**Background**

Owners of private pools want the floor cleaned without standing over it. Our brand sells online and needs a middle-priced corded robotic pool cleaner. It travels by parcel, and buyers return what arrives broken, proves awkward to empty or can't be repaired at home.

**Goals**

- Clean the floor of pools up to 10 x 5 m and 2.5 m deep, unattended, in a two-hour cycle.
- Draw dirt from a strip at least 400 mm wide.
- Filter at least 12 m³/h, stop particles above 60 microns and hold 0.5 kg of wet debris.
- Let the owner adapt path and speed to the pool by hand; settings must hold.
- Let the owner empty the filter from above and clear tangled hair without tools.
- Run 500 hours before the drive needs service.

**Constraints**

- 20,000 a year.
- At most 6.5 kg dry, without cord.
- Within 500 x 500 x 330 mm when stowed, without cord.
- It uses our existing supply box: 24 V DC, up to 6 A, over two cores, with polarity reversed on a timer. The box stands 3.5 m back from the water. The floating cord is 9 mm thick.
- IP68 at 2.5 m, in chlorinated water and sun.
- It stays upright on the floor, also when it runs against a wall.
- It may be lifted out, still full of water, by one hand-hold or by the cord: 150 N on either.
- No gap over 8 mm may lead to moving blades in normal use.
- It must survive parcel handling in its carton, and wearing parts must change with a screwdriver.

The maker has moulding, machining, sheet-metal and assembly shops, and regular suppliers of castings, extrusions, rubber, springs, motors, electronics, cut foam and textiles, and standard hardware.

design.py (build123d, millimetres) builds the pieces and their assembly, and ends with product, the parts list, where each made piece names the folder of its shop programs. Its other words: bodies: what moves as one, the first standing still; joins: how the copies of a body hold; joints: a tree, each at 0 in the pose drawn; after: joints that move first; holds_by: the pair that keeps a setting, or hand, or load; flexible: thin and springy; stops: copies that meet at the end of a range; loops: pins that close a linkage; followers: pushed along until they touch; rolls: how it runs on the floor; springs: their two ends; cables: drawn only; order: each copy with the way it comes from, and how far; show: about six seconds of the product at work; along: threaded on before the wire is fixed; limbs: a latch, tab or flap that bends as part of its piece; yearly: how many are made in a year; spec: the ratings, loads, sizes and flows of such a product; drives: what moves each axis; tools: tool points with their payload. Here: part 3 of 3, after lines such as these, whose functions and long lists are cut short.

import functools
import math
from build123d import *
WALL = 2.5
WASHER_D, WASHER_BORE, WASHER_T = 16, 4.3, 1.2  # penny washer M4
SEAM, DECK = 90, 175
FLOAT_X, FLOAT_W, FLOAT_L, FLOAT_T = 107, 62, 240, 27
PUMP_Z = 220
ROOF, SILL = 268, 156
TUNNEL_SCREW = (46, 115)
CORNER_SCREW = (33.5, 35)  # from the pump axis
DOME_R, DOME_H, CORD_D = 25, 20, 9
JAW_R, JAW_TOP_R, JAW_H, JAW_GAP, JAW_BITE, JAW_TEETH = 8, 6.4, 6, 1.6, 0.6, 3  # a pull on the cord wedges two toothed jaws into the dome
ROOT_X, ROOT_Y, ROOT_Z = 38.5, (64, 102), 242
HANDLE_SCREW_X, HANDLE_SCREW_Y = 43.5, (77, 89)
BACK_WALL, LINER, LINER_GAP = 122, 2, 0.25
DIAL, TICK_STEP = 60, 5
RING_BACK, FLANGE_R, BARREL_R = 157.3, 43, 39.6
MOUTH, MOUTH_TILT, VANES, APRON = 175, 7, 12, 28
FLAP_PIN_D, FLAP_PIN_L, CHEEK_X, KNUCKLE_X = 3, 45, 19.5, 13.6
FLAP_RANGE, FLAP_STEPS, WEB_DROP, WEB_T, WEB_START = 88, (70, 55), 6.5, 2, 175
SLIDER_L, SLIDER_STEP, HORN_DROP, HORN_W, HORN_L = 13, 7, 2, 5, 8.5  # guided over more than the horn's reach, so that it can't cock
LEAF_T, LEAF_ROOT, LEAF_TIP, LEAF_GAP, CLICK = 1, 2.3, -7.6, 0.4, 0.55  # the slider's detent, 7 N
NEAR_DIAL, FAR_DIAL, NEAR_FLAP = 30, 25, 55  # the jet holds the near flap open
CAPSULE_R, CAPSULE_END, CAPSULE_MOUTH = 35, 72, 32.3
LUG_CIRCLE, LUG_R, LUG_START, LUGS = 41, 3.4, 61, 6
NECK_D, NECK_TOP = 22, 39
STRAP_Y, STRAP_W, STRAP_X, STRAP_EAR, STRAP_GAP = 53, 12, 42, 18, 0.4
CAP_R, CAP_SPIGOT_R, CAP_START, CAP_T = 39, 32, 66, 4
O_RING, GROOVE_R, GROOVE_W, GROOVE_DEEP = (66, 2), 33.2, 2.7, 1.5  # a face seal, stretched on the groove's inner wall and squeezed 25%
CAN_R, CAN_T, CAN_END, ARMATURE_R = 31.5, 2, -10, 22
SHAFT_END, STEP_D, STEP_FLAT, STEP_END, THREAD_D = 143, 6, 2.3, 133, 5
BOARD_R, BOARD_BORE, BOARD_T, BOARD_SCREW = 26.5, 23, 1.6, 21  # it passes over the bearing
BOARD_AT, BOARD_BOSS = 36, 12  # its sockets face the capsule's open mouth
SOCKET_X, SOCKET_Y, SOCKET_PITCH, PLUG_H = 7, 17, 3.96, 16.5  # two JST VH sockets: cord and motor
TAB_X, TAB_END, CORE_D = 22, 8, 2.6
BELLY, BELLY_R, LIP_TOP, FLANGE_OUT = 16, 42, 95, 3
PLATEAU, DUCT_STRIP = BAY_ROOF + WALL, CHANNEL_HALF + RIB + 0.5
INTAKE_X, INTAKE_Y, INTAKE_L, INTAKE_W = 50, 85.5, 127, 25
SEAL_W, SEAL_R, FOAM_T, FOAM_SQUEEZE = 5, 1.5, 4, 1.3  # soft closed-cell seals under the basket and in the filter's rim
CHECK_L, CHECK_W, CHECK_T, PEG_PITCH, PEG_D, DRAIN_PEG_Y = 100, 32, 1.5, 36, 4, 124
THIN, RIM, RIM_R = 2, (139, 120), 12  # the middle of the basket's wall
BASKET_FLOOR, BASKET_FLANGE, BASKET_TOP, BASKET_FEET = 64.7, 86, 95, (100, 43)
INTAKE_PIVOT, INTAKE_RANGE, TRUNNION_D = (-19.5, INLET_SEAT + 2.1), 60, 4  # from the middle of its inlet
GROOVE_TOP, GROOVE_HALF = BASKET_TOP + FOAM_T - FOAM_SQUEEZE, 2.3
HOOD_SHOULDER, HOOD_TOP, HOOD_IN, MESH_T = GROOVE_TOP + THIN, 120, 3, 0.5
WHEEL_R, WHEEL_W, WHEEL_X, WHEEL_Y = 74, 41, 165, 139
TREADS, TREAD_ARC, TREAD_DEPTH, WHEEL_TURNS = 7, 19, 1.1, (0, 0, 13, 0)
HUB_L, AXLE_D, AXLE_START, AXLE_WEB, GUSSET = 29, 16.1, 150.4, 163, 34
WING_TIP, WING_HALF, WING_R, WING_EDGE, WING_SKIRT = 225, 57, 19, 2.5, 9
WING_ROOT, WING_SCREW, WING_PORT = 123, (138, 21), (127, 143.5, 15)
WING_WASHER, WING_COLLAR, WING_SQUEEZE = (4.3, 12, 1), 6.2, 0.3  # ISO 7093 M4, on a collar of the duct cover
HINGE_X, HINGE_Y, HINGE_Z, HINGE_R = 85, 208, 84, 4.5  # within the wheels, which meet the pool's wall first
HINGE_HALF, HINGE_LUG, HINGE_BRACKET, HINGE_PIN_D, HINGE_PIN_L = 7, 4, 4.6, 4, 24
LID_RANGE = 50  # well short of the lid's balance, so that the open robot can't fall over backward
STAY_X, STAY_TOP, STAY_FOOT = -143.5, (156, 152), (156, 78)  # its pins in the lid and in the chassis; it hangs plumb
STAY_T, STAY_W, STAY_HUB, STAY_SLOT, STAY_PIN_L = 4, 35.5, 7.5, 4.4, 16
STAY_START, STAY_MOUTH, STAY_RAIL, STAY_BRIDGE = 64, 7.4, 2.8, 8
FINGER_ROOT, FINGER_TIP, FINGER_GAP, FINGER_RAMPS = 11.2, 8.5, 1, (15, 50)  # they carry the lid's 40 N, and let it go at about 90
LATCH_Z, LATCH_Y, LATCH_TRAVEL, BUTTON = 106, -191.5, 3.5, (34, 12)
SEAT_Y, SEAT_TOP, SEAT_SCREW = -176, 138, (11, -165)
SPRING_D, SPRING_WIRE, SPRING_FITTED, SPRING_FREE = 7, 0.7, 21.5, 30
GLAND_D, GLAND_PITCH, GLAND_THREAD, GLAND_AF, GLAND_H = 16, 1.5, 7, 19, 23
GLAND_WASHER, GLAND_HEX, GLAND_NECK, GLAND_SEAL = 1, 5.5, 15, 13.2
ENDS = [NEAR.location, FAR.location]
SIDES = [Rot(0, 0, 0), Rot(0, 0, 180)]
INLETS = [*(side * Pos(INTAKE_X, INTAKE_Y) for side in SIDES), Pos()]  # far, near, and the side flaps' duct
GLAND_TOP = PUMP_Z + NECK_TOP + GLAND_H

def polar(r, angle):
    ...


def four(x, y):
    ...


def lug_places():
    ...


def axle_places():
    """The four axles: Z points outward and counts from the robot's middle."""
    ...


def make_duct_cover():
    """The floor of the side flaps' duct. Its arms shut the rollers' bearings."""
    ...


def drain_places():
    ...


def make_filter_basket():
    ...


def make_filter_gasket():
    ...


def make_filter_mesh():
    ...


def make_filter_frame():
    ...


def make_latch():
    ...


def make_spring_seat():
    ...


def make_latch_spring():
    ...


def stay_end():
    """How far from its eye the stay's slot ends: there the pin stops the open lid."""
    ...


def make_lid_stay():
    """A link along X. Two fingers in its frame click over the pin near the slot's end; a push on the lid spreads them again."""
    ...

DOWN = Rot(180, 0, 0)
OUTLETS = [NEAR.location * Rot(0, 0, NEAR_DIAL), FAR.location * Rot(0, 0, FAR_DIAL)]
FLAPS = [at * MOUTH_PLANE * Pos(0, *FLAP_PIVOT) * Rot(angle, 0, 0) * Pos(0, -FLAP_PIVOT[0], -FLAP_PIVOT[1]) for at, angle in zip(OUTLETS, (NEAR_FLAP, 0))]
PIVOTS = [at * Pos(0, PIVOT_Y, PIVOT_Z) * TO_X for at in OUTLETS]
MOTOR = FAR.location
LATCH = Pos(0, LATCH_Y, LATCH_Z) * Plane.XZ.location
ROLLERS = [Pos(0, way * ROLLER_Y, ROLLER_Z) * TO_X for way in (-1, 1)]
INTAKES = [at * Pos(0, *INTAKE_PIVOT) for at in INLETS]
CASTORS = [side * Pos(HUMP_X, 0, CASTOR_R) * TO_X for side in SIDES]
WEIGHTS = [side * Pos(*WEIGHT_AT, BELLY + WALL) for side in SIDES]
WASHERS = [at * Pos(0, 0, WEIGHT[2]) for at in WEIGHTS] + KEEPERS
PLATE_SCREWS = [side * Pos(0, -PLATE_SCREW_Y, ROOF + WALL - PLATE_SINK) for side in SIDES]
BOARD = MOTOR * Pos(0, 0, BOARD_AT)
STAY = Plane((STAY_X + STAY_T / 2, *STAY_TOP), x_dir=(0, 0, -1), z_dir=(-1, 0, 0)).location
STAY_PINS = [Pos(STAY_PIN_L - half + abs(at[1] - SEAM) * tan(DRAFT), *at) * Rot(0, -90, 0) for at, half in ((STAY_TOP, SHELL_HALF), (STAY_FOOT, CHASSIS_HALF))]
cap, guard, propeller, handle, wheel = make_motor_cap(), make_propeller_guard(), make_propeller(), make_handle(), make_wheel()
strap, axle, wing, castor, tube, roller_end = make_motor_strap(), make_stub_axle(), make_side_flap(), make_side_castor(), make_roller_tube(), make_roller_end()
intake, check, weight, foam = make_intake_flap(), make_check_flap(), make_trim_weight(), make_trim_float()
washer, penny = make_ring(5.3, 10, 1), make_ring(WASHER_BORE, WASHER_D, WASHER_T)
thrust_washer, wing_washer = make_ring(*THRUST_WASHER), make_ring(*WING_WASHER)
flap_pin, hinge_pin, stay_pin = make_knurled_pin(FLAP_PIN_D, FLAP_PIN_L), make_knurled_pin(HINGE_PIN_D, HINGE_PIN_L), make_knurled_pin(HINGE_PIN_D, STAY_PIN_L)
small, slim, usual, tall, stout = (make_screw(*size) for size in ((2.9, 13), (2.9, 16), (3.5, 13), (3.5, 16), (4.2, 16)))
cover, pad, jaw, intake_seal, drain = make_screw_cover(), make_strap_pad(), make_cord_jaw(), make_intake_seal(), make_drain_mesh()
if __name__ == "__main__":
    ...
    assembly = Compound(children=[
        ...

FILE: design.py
        *[side * Pos(FLOAT_X, 0, DECK - WALL) * foam for side in SIDES],  # Trim float
        LATCH * make_latch(),  # Latch-1
        LATCH * Pos(0, 0, LATCH_Y - SEAT_Y) * make_latch_spring(),  # Latch spring-1
        Location() * make_spring_seat(),  # Spring seat-1
        *[Pos(way * (HINGE_X - HINGE_PIN_L / 2), HINGE_Y, HINGE_Z) * Rot(0, way * 90, 0) * hinge_pin for way in (-1, 1)],  # Hinge pin
        STAY * make_lid_stay(),  # Lid stay-1
        *[at * stay_pin for at in STAY_PINS],  # Stay pin
        Location() * make_filter_frame(),  # Filter frame-1
        Pos(0, 0, HOOD_TOP - WALL - MESH_T) * make_filter_mesh(),  # Filter mesh-1
        Pos(0, 0, GROOVE_TOP - FOAM_T) * make_filter_gasket(),  # Filter gasket-1
        Location() * make_filter_basket(),  # Filter basket-1
        *[at * drain for at in drain_places()],  # Drain mesh
        *[at * intake for at in INTAKES],  # Intake flap
        *[at * Pos(0, 0, PLATEAU) * intake_seal for at in INLETS],  # Intake seal
        *[side * Pos(0, DRAIN_PEG_Y, BELLY - CHECK_T) * check for side in SIDES],  # Check flap
        *[at * weight for at in WEIGHTS],  # Trim weight
        *[at * tube for at in ROLLERS],  # Roller tube
        *[at * turn * roller_end for at in ROLLERS for turn in (Rot(), DOWN)],  # Roller end
        Location() * make_duct_cover(),  # Duct cover-1
        *[side * wing for side in SIDES],  # Side flap
        *[at * castor for at in CASTORS],  # Side castor
        *[at * Pos(0, 0, WHEEL_X) * Rot(0, 0, turn) * wheel for at, turn in zip(axle_places(), WHEEL_TURNS)],  # Wheel
        *[at * axle for at in axle_places()],  # Stub axle
        *[at * Pos(0, 0, AXLE_WEB + WALL) * stout for at in axle_places()],  # Axle screw
        *[at * penny for at in WASHERS],  # Penny washer
        *[at * Pos(0, 0, WASHER_T) * usual for at in WASHERS],  # Chassis screw
        *[Pos(x, y, BELLY - WALL + WING_SQUEEZE) * DOWN * wing_washer for x, y in four(*WING_SCREW)],  # Side flap washer
        *[Pos(x, y, BELLY - WALL + WING_SQUEEZE - WING_WASHER[2]) * DOWN * usual for x, y in four(*WING_SCREW)],  # Side flap screw
        *[Pos(way * SEAT_SCREW[0], SEAT_SCREW[1], SEAT_TOP - WALL) * DOWN * usual for way in (-1, 1)],  # Seat screw
        *[Pos(x, y, ROOT_Z - WALL) * DOWN * usual for at in HANDLE_SCREW_Y for x, y in four(HANDLE_SCREW_X, at)],  # Handle screw
        *[Pos(x, y, PUMP_Z + STRAP_EAR - WALL) * DOWN * usual for x, y in four(STRAP_X, STRAP_Y)],  # Strap screw
        *[Pos(x, y, SILL - WALL) * DOWN * tall for x, y in four(*TUNNEL_SCREW)],  # Tunnel screw
        *[end * Pos(way * CORNER_SCREW[0], CORNER_SCREW[1], BACK_WALL + WALL) * small for end in ENDS for way in (-1, 1)],  # End plate screw
        *[end * Pos(x, y, CAPSULE_END + CAP_T + WALL) * slim for end in ENDS for x, y in lug_places()],  # Cap screw
        *[BOARD * Pos(way * BOARD_SCREW, 0, BOARD_T) * small for way in (-1, 1)],  # Board screw
        *[at * usual for at in PLATE_SCREWS],  # Cable plate screw
        *[at * cover for at in PLATE_SCREWS],  # Screw cover
    ])


def point_of(place, x=0, y=0, z=0):
    """A point of a placed piece."""
    return [round(v, 3) for v in (place * Pos(x, y, z)).position]


def way_of(place, x=0, y=0, z=1):
    """A direction of a placed piece."""
    return [round(v, 6) for v in (place * Pos(x, y, z)).position - place.position]


def copies(name, *numbers):
    return [f"{name}-{n}" for n in numbers]


def every(name, count):
    return copies(name, *range(1, count + 1))


def put(names, source=None, travel=40, **more):
    return {"put": [names] if isinstance(names, str) else names, **({"from": source, "travel": travel} if source else {}), **more}


def made(name, material, finish, **more):
    return {name: {"folder": name.lower().replace(" ", "_"), "material": material, "finish": finish, **more}}


def knurled(name, d, length, grams):
    return {name: {"bought": f"knurled pin {d} x {length}, knurl at one end, stainless A4", "material": "stainless steel 316", "finish": "stainless steel", "grams": grams}}


def screws(size, *names):
    return {name: {"bought": f"TAPPING {size}", "material": "stainless steel 316", "finish": "stainless steel"} for name in names}


BLUE, BLACK, RED = "#0f8ae8 plastic", "#17191c plastic", "#d2261e plastic"
UP, BELOW, OUT = [0, 0, 1], [0, 0, -1], {1: [0, -1, 0], 2: [0, 1, 0]}
END_NAMES = {1: "near", 2: "far"}
WHEEL_NAMES = ["far right wheel", "far left wheel", "near left wheel", "near right wheel"]
STAY_FINGERS = {"near stay finger": 1, "far stay finger": -1}
INTAKE_NAMES = ["far intake", "near intake", "middle intake"]
STATOR = "permanent-magnet stator (ferrite Y30) and brush plate of a 63 mm brushed DC motor, 24 V 75 W, 2800 rpm, 4.5 A, with thermal cut-out 100 C"
GLAND_NAME, GLAND_PARTS = "cable gland M16 x 1.5, cable 4.5 to 10 mm, nylon, IP68", [f"Cable gland {part}-1" for part in ("body", "seal", "dome nut")]
LEAD_Z = PUMP_Z + NECK_TOP - GLAND_THREAD  # where the cord's cores leave the gland


def socket_pin(socket, pole, above=0):
    return point_of(BOARD, socket * SOCKET_X + pole * SOCKET_PITCH / 2, SOCKET_Y, BOARD_T + above)


def past_board(angle, z):
    """A place between the board's rim and the capsule's wall."""
    return point_of(MOTOR, *polar(BOARD_R + 2.6, angle), z)


def to_socket(socket, pole):
    """A wire's way along the wall, round the board's rim, and in a bow into its plug, all clear of the shaft."""
    angle = 90 - socket * (57 + 13 * socket * pole)
    rim, plug = Vector(past_board(angle, BOARD_AT + BOARD_T + PLUG_H)), Vector(socket_pin(socket, pole, PLUG_H))
    bow = (rim + plug) / 2 + Vector(OUT[2]) * (plug - rim).length / 2
    return [(past_board(angle, BOARD_AT - 4), OUT[2]), (list(rim), OUT[2]), (list(bow), list((plug - rim).normalized())), (list(plug), OUT[1]), (socket_pin(socket, pole), OUT[1])]


def cord_core(pole):
    """From the gland to J1."""
    way = [([-1.5 * pole, 0, LEAD_Z], BELOW), ([4 - 2.5 * pole, 10, PUMP_Z + 23], [0.3, 0.95, 0]), *to_socket(-1, pole)]
    return [["lid", *point] for point in way]


def motor_lead(pole):
    """From a brush tab to J2."""
    across = [([0, 19, PUMP_Z + 15], [-1, 0, 0])] if pole < 0 else []
    way = [([-pole * TAB_X, TAB_END, PUMP_Z], OUT[2]), *across, *to_socket(1, pole)]
    return [["lid", *point] for point in way]


def stay_finger(way):
    """The box that one of the stay's fingers lies in."""
    low, high = sorted((way * 0.1, way * (STAY_W / 2 - STAY_RAIL - 0.7)))
    return [[STAY_START + 0.8, low, -1], [stay_end() - 0.8, high, STAY_T + 1]]


def cap_steps(n):
    return [put(f"Motor cap-{n}"), put(f"Shaft seal-{n}", OUT[n], 15), put(f"Cap O-ring-{n}", [-v for v in OUT[n]], 15)]


def outlet_steps(n):
    ring = OUTLETS[n - 1]
    return [put(f"Outlet ring-{n}"), put(f"Friction ring-{n}", way_of(ring, z=-1), 15), put(f"Speed slider-{n}", way_of(ring), 25), put(f"Outlet flap-{n}", way_of(FLAPS[n - 1] if n == 2 else ring, 0, 0, 1), 30), put(f"Flap pin-{n}", way_of(ring, 1, 0, 0), 50)]


def roller_steps(n):
    return [put(f"Roller tube-{n}"), put(f"Roller end-{2 * n - 1}", [1, 0, 0], 25), put(f"Roller end-{2 * n}", [-1, 0, 0], 25)]


product = {
    "name": "Jet-driven robotic pool cleaner",
    "yearly": 20000,
    "pieces": {
        **made("Chassis", "ABS", BLACK),
        **made("Upper shell", "ABS", BLACK),
        **made("Tunnel", "ASA", BLUE),
        **made("Handle", "ASA", BLUE),
        **made("Cable plate", "PP-GF30", BLACK),
        **made("Cord jaw", "PP-GF30", BLACK),
        **made("End plate", "ABS", BLACK),
        **made("Scale band", "ASA", "#dfe5e8 plastic"),
        **made("Outlet ring", "acetal (POM)", BLUE),
        **made("Outlet flap", "PP", BLUE),
        **made("Speed slider", "acetal (POM)", RED),
        **made("Motor capsule", "PP-GF30", "#c9d2bc plastic", threads=[{"male": False, "d": GLAND_D, "pitch": GLAND_PITCH, "from": [0, 0, NECK_TOP], "to": [0, 0, CAN_R]}]),
        **made("Motor cap", "PP-GF30", "#c9d2bc plastic"),
        **made("Pump shaft", "stainless steel 316", "stainless steel", threads=[{"male": True, "d": THREAD_D, "pitch": 0.8, "from": [0, 0, k * SHAFT_END], "to": [0, 0, k * (STEP_END + 1.5)]} for k in (-1, 1)]),
        **made("Sensor board", "FR4", "green"),
        **made("Propeller guard", "ABS", "#e8e8e2 plastic"),
        **made("Propeller", "PP-GF30", "#2a2d31 plastic"),
        **made("Motor strap", "ABS", "#e8e8e2 plastic"),
        **made("Strap pad", "rubber EPDM", "black rubber"),  # self-adhesive
        **made("Trim float", "foam", "white foam"),
        **made("Latch", "acetal (POM)", BLACK),
        **made("Latch spring", "stainless steel 304", "stainless steel"),

        **made("Spring seat", "ABS", BLACK),
        **made("Lid stay", "acetal (POM)", BLACK),
        **made("Filter frame", "PP", "#2f6fb5 plastic"),
        **made("Filter mesh", "fabric", "white fabric"),  # woven polyester, 50 microns
        **made("Filter basket", "PP", "#2f6fb5 plastic"),
        **made("Drain mesh", "fabric", "white fabric"),  # the same cloth
        **made("Filter gasket", "foam", "black foam"),  # EPDM sponge
        **made("Intake seal", "foam", "black foam"),  # the same, self-adhesive
        **made("Duct cover", "ABS", BLACK),
        **made("Intake flap", "acetal (POM)", BLACK),  # heavier than water, it falls shut
        **made("Check flap", "rubber EPDM", "black rubber"),
        **made("Trim weight", "stainless steel 316", "stainless steel"),
        **made("Roller tube", "HDPE", "#5fae55 plastic"),
        **made("Roller end", "acetal (POM)", RED),
        **made("Side flap", "TPE", "#202224 rubber"),
        **made("Side castor", "acetal (POM)", BLACK),
        **made("Wheel", "PP", BLUE),
        **made("Stub axle", "acetal (POM)", BLUE),
        "Motor stator": {"bought": STATOR, "material": "steel", "finish": "zinc steel", "grams": 455},
        "Motor brush ring": {"bought": STATOR, "material": "bakelite", "finish": "brown plastic", "grams": 25},
        "Motor armature": {"bought": "armature lamination stack 44 x 38, bore 10, 12 insulated slots", "material": "steel", "finish": "steel", "grams": 246},
        "Motor commutator": {"bought": "moulded commutator 20 x 11 x 17.5, 12 segments", "material": "copper", "finish": "copper", "grams": 20},
        "Motor winding": {"bought": "enamelled copper wire 0.7, class H, 12 coils of 22 turns", "material": "copper", "finish": "copper", "grams": 150},
        "Heat paste": {"bought": "heat-conducting silicone potting compound, 1.5 W/mK", "material": "silicone", "finish": "grey rubber", "grams": 10},
        "Bearing outer ring": {"bought": "BEARING 608"},
        "Bearing inner ring": {"bought": "BEARING 608"},
        "Wave washer": {"bought": "wave spring washer for bearing 608, 21.6 x 17.8 x 0.3, 30 N", "material": "spring steel", "finish": "bright steel", "grams": 0.277, "flexible": True},
        "Shim": {"bought": "shim washer DIN 988, 16 x 22 x 0.3", "material": "steel", "finish": "bright steel", "grams": 0.42},
        "Shaft seal": {"bought": "rotary shaft seal 8 x 22 x 7, twin lip, FKM, stainless spring", "material": "rubber FKM", "finish": "black rubber", "grams": 5},
        "Cap O-ring": {"bought": "ORING %dx%d" % O_RING, "material": "rubber EPDM"},
        "Friction ring": {"bought": "ORING 71x2", "material": "rubber EPDM"},
        "Cable gland body": {"bought": GLAND_NAME, "material": "pa6", "finish": "light grey", "grams": 3.3, "threads": [{"male": True, "d": GLAND_D, "pitch": GLAND_PITCH, "from": [0, 0, GLAND_WASHER], "to": [0, 0, -GLAND_THREAD]}]},
        "Cable gland seal": {"bought": GLAND_NAME, "material": "rubber", "finish": "black", "grams": 1.0},
        "Cable gland dome nut": {"bought": GLAND_NAME, "material": "pa6", "finish": "light grey", "grams": 2.1},
        "Propeller washer": {"bought": "ISO7089 M5", "material": "stainless steel 316", "finish": "stainless steel"},
        "Propeller nut": {"bought": "ISO7040 M5", "material": "stainless steel 316", "finish": "stainless steel"},
        "Thrust washer": {"bought": "ISO7089 M6", "material": "stainless steel 316", "finish": "stainless steel"},
        "Side flap washer": {"bought": "large washer M4, 12 x 1, stainless A4", "material": "stainless steel 316", "finish": "stainless steel", "grams": 0.8},
        **knurled("Flap pin", FLAP_PIN_D, FLAP_PIN_L, 2.5),
        **knurled("Hinge pin", HINGE_PIN_D, HINGE_PIN_L, 2.4),
        **knurled("Stay pin", HINGE_PIN_D, STAY_PIN_L, 1.6),
        "Penny washer": {"bought": "penny washer M4, 16 x 1.2, stainless A4", "material": "stainless steel 316", "finish": "stainless steel", "grams": 1.8},
        **screws("2.9x13", "End plate screw", "Board screw"),
        **screws("2.9x16", "Cap screw"),
        **screws("3.5x13", "Chassis screw", "Side flap screw", "Seat screw", "Handle screw", "Strap screw", "Cable plate screw"),
        **screws("3.5x16", "Tunnel screw"),
        **screws("4.2x16", "Axle screw"),
        "Screw cover": {"bought": "push-on cover cap for pan-head screws 3.5, 10 x 4.2, soft black", "material": "TPE", "finish": BLACK, "grams": 0.2},
    },
    "bodies": {
        "chassis": ["Chassis-1"],
        "lid": [
            "Upper shell-1", "Tunnel-1", "Cable plate-1", "Motor capsule-1", "Motor stator-1", "Motor brush ring-1", "Heat paste-1", "Sensor board-1", *GLAND_PARTS, "Latch spring-1", "Spring seat-1", "Wave washer-1", "Shim-1", "Stay pin-1",
            *(c for name in ("Handle", "Cord jaw", "End plate", "Scale band", "Motor cap", "Cap O-ring", "Bearing outer ring", "Shaft seal", "Propeller guard", "Motor strap", "Strap pad", "Trim float", "Seat screw", "Board screw", "Cable plate screw", "Screw cover") for c in every(name, 2)),
            *every("Handle screw", 8), *every("Strap screw", 4), *every("Tunnel screw", 4), *every("End plate screw", 4), *every("Cap screw", 2 * LUGS),
        ],
        "rotor": ["Pump shaft-1", "Motor armature-1", "Motor commutator-1", "Motor winding-1", *(c for name in ("Bearing inner ring", "Thrust washer", "Propeller", "Propeller washer", "Propeller nut") for c in every(name, 2))],
        "latch": ["Latch-1"],
        "stay": ["Lid stay-1"],
        **{f"{end} outlet": [f"Outlet ring-{n}", f"Flap pin-{n}", f"Friction ring-{n}"] for n, end in END_NAMES.items()},
        **{f"{end} flap": [f"Outlet flap-{n}"] for n, end in END_NAMES.items()},
        **{f"{end} slider": [f"Speed slider-{n}"] for n, end in END_NAMES.items()},
        **{name: [f"Wheel-{n}"] for n, name in enumerate(WHEEL_NAMES, 1)},
        **{f"{end} roller": [f"Roller tube-{n}", *copies("Roller end", 2 * n - 1, 2 * n)] for n, end in END_NAMES.items()},
        **{name: [f"Intake flap-{n}"] for n, name in enumerate(INTAKE_NAMES, 1)},
        "right castor": ["Side castor-1"],
        "left castor": ["Side castor-2"],
    },
    "joins": [
        *([f"Scale band-{n}", f"End plate-{n}", "glue"] for n in (1, 2)),
        *([f"Outlet ring-{n}", f"End plate-{n}", "snap"] for n in (1, 2)),
        *([f"Flap pin-{n}", f"Outlet ring-{n}", "press"] for n in (1, 2)),
        *([f"Shaft seal-{n}", f"Motor cap-{n}", "press"] for n in (1, 2)),
        *([f"Strap pad-{n}", f"Motor strap-{n}", "glue"] for n in (1, 2)),
        *([f"Bearing inner ring-{n}", "Pump shaft-1", "press"] for n in (1, 2)),  # the shaft is ground to k5
        *([f"Motor {part}-1", "Pump shaft-1", "press"] for part in ("armature", "commutator")),  # on knurls
        ["Motor winding-1", "Motor armature-1", "tie"],
        ["Motor winding-1", "Motor commutator-1", "solder"],
        ["Motor brush ring-1", "Motor stator-1", "press"],
        ["Heat paste-1", "Motor stator-1", "glue"],
        *([f"Screw cover-{n}", f"Cable plate screw-{n}", "press"] for n in (1, 2)),  # soft, stretched over the head
        *([f"Trim float-{n}", "Upper shell-1", "press"] for n in (1, 2)),
        *([f"Hinge pin-{n}", "Chassis-1", "press"] for n in (1, 2)),
        ["Stay pin-1", "Upper shell-1", "press"],
        ["Stay pin-2", "Chassis-1", "press"],
        *([f"Check flap-{n}", "Chassis-1", "snap"] for n in (1, 2)),
        *([f"Roller end-{n}", f"Roller tube-{(n + 1) // 2}", "snap"] for n in (1, 2, 3, 4)),
        ["Filter frame-1", "Filter mesh-1", "overmould"],
        *(["Filter basket-1", f"Drain mesh-{n}", "overmould"] for n in (1, 2)),
        ["Filter gasket-1", "Filter frame-1", "press"],
        ["Filter frame-1", "Filter basket-1", "snap"],
        ["Filter basket-1", "Chassis-1", "rests"],
        *([f"Intake seal-{n}", "Chassis-1", "glue"] for n in (1, 2, 3)),
    ],
    "joints": [
        {"name": "lid", "type": "hinge", "on": "chassis", "moves": "lid", "at": [0, HINGE_Y, HINGE_Z], "axis": [-1, 0, 0], "range": [0, LID_RANGE], "after": {"latch": LATCH_TRAVEL}, "holds_by": ["Lid stay-1", "Stay pin-2"]},
        {"name": "stay", "type": "hinge", "on": "lid", "moves": "stay", "at": [STAY_X, *STAY_TOP], "axis": [1, 0, 0]},
        {"name": "latch", "type": "slide", "on": "lid", "moves": "latch", "at": point_of(LATCH), "axis": [0, 1, 0], "range": [0, LATCH_TRAVEL]},
        {"name": "pump", "type": "hinge", "on": "lid", "moves": "rotor", "at": [0, 0, PUMP_Z], "axis": [0, 1, 0]},
        *({"name": f"{END_NAMES[n]} outlet", "type": "hinge", "on": "lid", "moves": f"{END_NAMES[n]} outlet", "at": point_of(OUTLETS[n - 1], z=RING_BACK), "axis": OUT[n], "range": [-DIAL - dial, DIAL - dial], "holds_by": [f"Friction ring-{n}", f"End plate-{n}"]} for n, dial in ((1, NEAR_DIAL), (2, FAR_DIAL))),
        # The jet holds the near flap open; both flaps are lighter than water and float shut, and suction holds them there
        *({"name": f"{END_NAMES[n]} flap", "type": "hinge", "on": f"{END_NAMES[n]} outlet", "moves": f"{END_NAMES[n]} flap", "at": point_of(PIVOTS[n - 1]), "axis": way_of(PIVOTS[n - 1]), "range": [-angle, FLAP_RANGE - angle], "holds_by": "posed" if angle else "load"} for n, angle in ((1, NEAR_FLAP), (2, 0))),
        *({"name": f"{END_NAMES[n]} slider", "type": "slide", "on": f"{END_NAMES[n]} outlet", "moves": f"{END_NAMES[n]} slider", "at": point_of(PIVOTS[n - 1], z=SLIDER_STEP), "axis": way_of(PIVOTS[n - 1], z=-1), "range": [0, 2 * SLIDER_STEP], "after": {f"{END_NAMES[n]} flap": -angle}, "holds_by": [f"Speed slider-{n}", f"Outlet ring-{n}"]} for n, angle in ((1, NEAR_FLAP), (2, 0))),
        *({"name": name, "type": "hinge", "on": "chassis", "moves": name, "at": point_of(place, z=WHEEL_X + HUB_L / 2), "axis": [1, 0, 0]} for name, place in zip(WHEEL_NAMES, axle_places())),
        *({"name": name, "type": "hinge", "on": "chassis", "moves": name, "at": point_of(place), "axis": [1, 0, 0]} for name, place in zip(("near roller", "far roller", "right castor", "left castor"), ROLLERS + CASTORS)),
        *({"name": name, "type": "hinge", "on": "chassis", "moves": name, "at": point_of(place), "axis": way_of(place, 1, 0, 0), "range": [0, INTAKE_RANGE], "holds_by": "load"} for name, place in zip(INTAKE_NAMES, INTAKES)),
    ],
    "limbs": [
        *({"name": f"{END_NAMES[n]} detent", "of": f"Speed slider-{n}", "box": [[-WEB_DROP - 5, LEAF_TIP - 1, -SLIDER_L], [-WEB_DROP - 1, LEAF_ROOT - 0.1, SLIDER_L]], "at": point_of(at, -WEB_DROP - WEB_T - LEAF_GAP - LEAF_T / 2, LEAF_ROOT, SLIDER_STEP), "axis": way_of(at, z=-1), "range": [0, 4]} for n, at in enumerate(PIVOTS, 1)),
        *({"name": name, "of": "Lid stay-1", "box": stay_finger(way), "at": point_of(STAY, STAY_START, way * (STAY_SLOT + FINGER_ROOT) / 2, STAY_T / 2), "axis": way_of(STAY, z=way), "range": [0, 1.95]} for name, way in STAY_FINGERS.items()),
    ],
    "followers": [
        *({"joint": f"{end} detent", "between": [f"{end} detent", f"Outlet ring-{n}"], "toward": -1} for n, end in END_NAMES.items()),
        *({"joint": name, "between": [name, "Stay pin-2"], "toward": -1} for name in STAY_FINGERS),
    ],
    "loops": [{"between": ["stay", "chassis"], "at": [STAY_X, *STAY_FOOT], "axis": [1, 0, 0], "type": "slot", "along": way_of(STAY, 1, 0, 0)}],
    "stops": [
        {"joint": "lid", "at": LID_RANGE, "between": ["Lid stay-1", "Stay pin-2"]},
        *({"joint": f"{END_NAMES[n]} outlet", "at": k * DIAL - dial, "between": [f"Outlet ring-{n}", f"End plate-{n}"]} for n, dial in ((1, NEAR_DIAL), (2, FAR_DIAL)) for k in (-1, 1)),
        *({"joint": f"{END_NAMES[n]} flap", "at": end - angle, "between": [f"Outlet flap-{n}", f"Outlet ring-{n}"]} for n, angle in ((1, NEAR_FLAP), (2, 0)) for end in (0, FLAP_RANGE)),
        *({"joint": name, "at": end, "between": [f"Intake flap-{n}", "Filter basket-1"]} for n, name in enumerate(INTAKE_NAMES, 1) for end in (0, INTAKE_RANGE)),
        {"joint": "latch", "at": 0, "between": ["Latch-1", "Upper shell-1"]},
        {"joint": "latch", "at": LATCH_TRAVEL, "between": ["Latch-1", "Spring seat-1"]},
    ],
    "springs": [{"copy": "Latch spring-1", "from": ["lid", [0, SEAT_Y, LATCH_Z]], "to": ["latch", [0, SEAT_Y - SPRING_FITTED, LATCH_Z]]}],
    "drives": [{"joint": "pump", "by": ["Motor stator-1", "Motor armature-1"], "rated": 0.25, "peak": 0.35, "speed": 2800 * 6}],  # peak at the supply's limit of 6 A
    "tools": [{"on": "Filter basket-1", "at": [0, BASKET_FEET[1], BASKET_FLOOR + THIN], "payload_kg": 0.5}],  # wet debris
    "rolls": {"along": [0, 1, 0], "wheels": [[name, f"Wheel-{n}"] for n, name in enumerate(WHEEL_NAMES, 1)] + [["right castor", "Side castor-1"], ["left castor", "Side castor-2"]]},
    # 24 V DC, 6 A, of either polarity: from the supply box at the poolside (fuse, isolating transformer, H-bridge, current limit, timer, stop button) by the two-core floating cord to J1.
    # Pump motor, 4.5 A: from J2 by two leads of 1.5 mm2 to its brush tabs; the box drives, reverses and stops it.
    # 3.3 V, 10 mA: from the board's bridge and regulator, for the tilt sensor (U3) and the controller (U2) that reports it as load pulses on the cord.
    # The cord's first stretch is threaded through gland and cable plate before it gets its swivel; the jaws, not the gland, carry its pull.
    "cables": [
        {"d": CORD_D, "finish": "#57c7d4 rubber", "through": [["lid", [0, 0, LEAD_Z], UP], ["lid", [0, 0, ROOF + 40], UP], ["lid", [0, -2, 440], UP], ["lid", [0, -12, 540], [0, -0.15, 1]]]},  # the first stretch of 17.5 m, with a swivel further on
        *({"d": CORE_D, "finish": colour, "through": cord_core(k)} for k, colour in ((-1, "brown plastic"), (1, "blue plastic"))),
        *({"d": CORE_D, "finish": colour, "through": motor_lead(k)} for k, colour in ((-1, "black plastic"), (1, "red plastic"))),
    ],
    "order": [
        {"group": "near cap", "steps": cap_steps(1)},
        {"group": "far cap", "steps": [*cap_steps(2), put("Shim-1", OUT[1], 20), put("Wave washer-1", OUT[1], 20)]},
        # The armature is built on its shaft; then its commutator is skimmed and it is balanced.
        {"group": "armature", "steps": [put("Pump shaft-1"), put("Motor armature-1", OUT[1], 130), put("Motor commutator-1", OUT[2], 160), put("Motor winding-1", in_place="wound")]},
        {"group": "motor", "steps": [
            put(["Motor stator-1", "Motor brush ring-1"]), put("@armature", OUT[1], 230),
            *(put([f"Bearing outer ring-{n}", f"Bearing inner ring-{n}"], OUT[n], 80) for n in (1, 2)),
        ]},
        {"group": "pump", "steps": [
            put("Motor capsule-1"), put("@motor", OUT[1], 230), put("Heat paste-1", in_place="poured"), put(GLAND_PARTS, UP, 15),
            put("Sensor board-1", OUT[2], 110), put(every("Board screw", 2), OUT[2], 50), put("@near cap", OUT[1], 90), put("@far cap", OUT[2], 90),
            *(step for n in (1, 2) for step in (
                put(f"Propeller guard-{n}", OUT[n], 80), put(copies("Cap screw", *range(LUGS * n - LUGS + 1, LUGS * n + 1)), OUT[n], 20),
                put(f"Thrust washer-{n}", OUT[n], 30), put(f"Propeller-{n}", OUT[n], 30), put(f"Propeller washer-{n}", OUT[n], 15), put(f"Propeller nut-{n}", OUT[n], 15))),
        ]},
        *({"group": f"{end} plate", "steps": [put(f"End plate-{n}"), put(f"Scale band-{n}", path=[[0, 0, 1.5], [0, 30 * OUT[n][1], 0]])]} for n, end in END_NAMES.items()),
        *({"group": f"{end} outlet", "steps": outlet_steps(n)} for n, end in END_NAMES.items()),
        *({"group": f"{end} strap", "steps": [put(f"Motor strap-{n}"), put(f"Strap pad-{n}", UP, 60)]} for n, end in END_NAMES.items()),
        {"group": "tunnel", "steps": [
            put("Tunnel-1"), put(every("Handle", 2), UP, 40), put(every("Handle screw", 8), BELOW, 20),
            put("@pump", BELOW, 140), put("@near strap", BELOW, 70), put("@far strap", BELOW, 70), put(every("Strap screw", 4), BELOW, 20),
            *(step for n, end in END_NAMES.items() for step in (put(f"@{end} plate", OUT[n], 70), put(copies("End plate screw", 2 * n - 1, 2 * n), OUT[n], 20))),
            put("Cord jaw-1", OUT[2], 15), put("Cord jaw-2", OUT[1], 15), put("Cable plate-1", UP, 30), put(every("Cable plate screw", 2), UP, 20), put(every("Screw cover", 2), UP, 10),
        ]},
        {"group": "hood", "steps": [put("Filter mesh-1"), put("Filter frame-1", UP, 50), put("Filter gasket-1", BELOW, 15)]},
        {"group": "filter", "steps": [
            put("Filter basket-1"), put(every("Drain mesh", 2), UP, 50), put(every("Intake flap", 3), UP, 40),
            put(copies("Penny washer", *range(3, 9)), UP, 35), put(copies("Chassis screw", *range(3, 9)), UP, 45), put("@hood", UP, 30),
        ]},
        *({"group": f"{end} roller", "steps": roller_steps(n)} for n, end in END_NAMES.items()),
        *({"group": f"side flap {n}", "steps": [put(f"Side flap-{n}"), put(f"Side castor-{n}", BELOW, 30)]} for n in (1, 2)),
        {"group": "base", "steps": [
            put("Chassis-1"), put(every("Check flap", 2), BELOW, 15), put(every("Intake seal", 3), UP, 40), put(every("Trim weight", 2), UP, 80), put(every("Penny washer", 2), UP, 70), put(every("Chassis screw", 2), UP, 80),
            put("@near roller", BELOW, 50), put("@far roller", BELOW, 50), put("Duct cover-1", BELOW, 25), put("@side flap 1", BELOW, 30), put("@side flap 2", BELOW, 30), put(every("Side flap washer", 4), BELOW, 15), put(every("Side flap screw", 4), BELOW, 20),
            put("@filter", UP, 40),
        ]},
        put("Upper shell-1"), put(every("Trim float", 2), BELOW, 100), put("Lid stay-1", BELOW, 80), put("Stay pin-1", [-1, 0, 0], 20),
        put("Latch-1", path=[[0, 14, 0], [0, 0, -50]]), put("Latch spring-1", path=[[0, 36, 0], [0, 0, -40]]), put("Spring seat-1", path=[[0, 14, 0], [0, 0, -60]]), put(every("Seat screw", 2), BELOW, 70),
        put("@tunnel", UP, 40), put(every("Tunnel screw", 4), BELOW, 80),
        put("@near outlet", OUT[1], 40), put("@far outlet", OUT[2], 40),
        put("@base", BELOW, 80, aside={"Latch-1": [0, LATCH_TRAVEL, 0]}),
        put("Hinge pin-1", [-1, 0, 0], 30), put("Hinge pin-2", [1, 0, 0], 30), put("Stay pin-2", [-1, 0, 0], 20),
        *(put(copies(name, *pair), [k, 0, 0], 60) for name in ("Wheel", "Stub axle", "Axle screw") for pair, k in (((1, 4), 1), ((2, 3), -1))),
    ],
    "show": [
        {"move": {"pump": 2880, "roll": 260, **dict.fromkeys(INTAKE_NAMES, 45)}, "seconds": 1.3},
        {"move": {"near flap": -NEAR_FLAP, **dict.fromkeys(INTAKE_NAMES, 0)}, "seconds": 0.3},
        {"move": {"far flap": 75, **dict.fromkeys(INTAKE_NAMES, 45), "pump": 2520}, "seconds": 0.3},
        {"move": {"pump": 0, "roll": 0}, "seconds": 1.3},
        {"move": {"far flap": 0, **dict.fromkeys(INTAKE_NAMES, 0), "near outlet": -70, "far outlet": -45, "near slider": 2 * SLIDER_STEP, "latch": LATCH_TRAVEL}, "seconds": 0.7},
        {"move": {"lid": LID_RANGE}, "seconds": 0.9},
        {"move": {"lid": 0}, "seconds": 0.7},
        {"move": {"latch": 0, "near outlet": 0, "far outlet": 0, "near slider": 0}, "seconds": 0.5},
        {"move": {"near flap": 0, "pump": 360}, "seconds": 0.3},
    ],
    "spec": {
        "grams": 5000,  # an estimate, dry and without the cord
        "size": [2 * WING_TIP, None, None],
        "volts": 24, "watts": 110, "ip": 68,
        "loads": [
            {"on": "Handle-1", "newtons": 150, "way": UP, "at": [106, 0, 275]},  # lifted out by one handle before it has drained
            {"on": "Cable plate-1", "newtons": 150, "way": UP, "at": [0, JAW_R, GLAND_TOP + JAW_H / 2]},  # or by the cord, through its jaws
        ],
        "flows": [{"of": "water", "bar": 0.03, "in": [INTAKE_X, INTAKE_Y, BELLY + 10], "out": point_of(OUTLETS[0], 0, 25, MOUTH - 10), "open": {"far intake": 45}, "bore": 6}],
    },
}
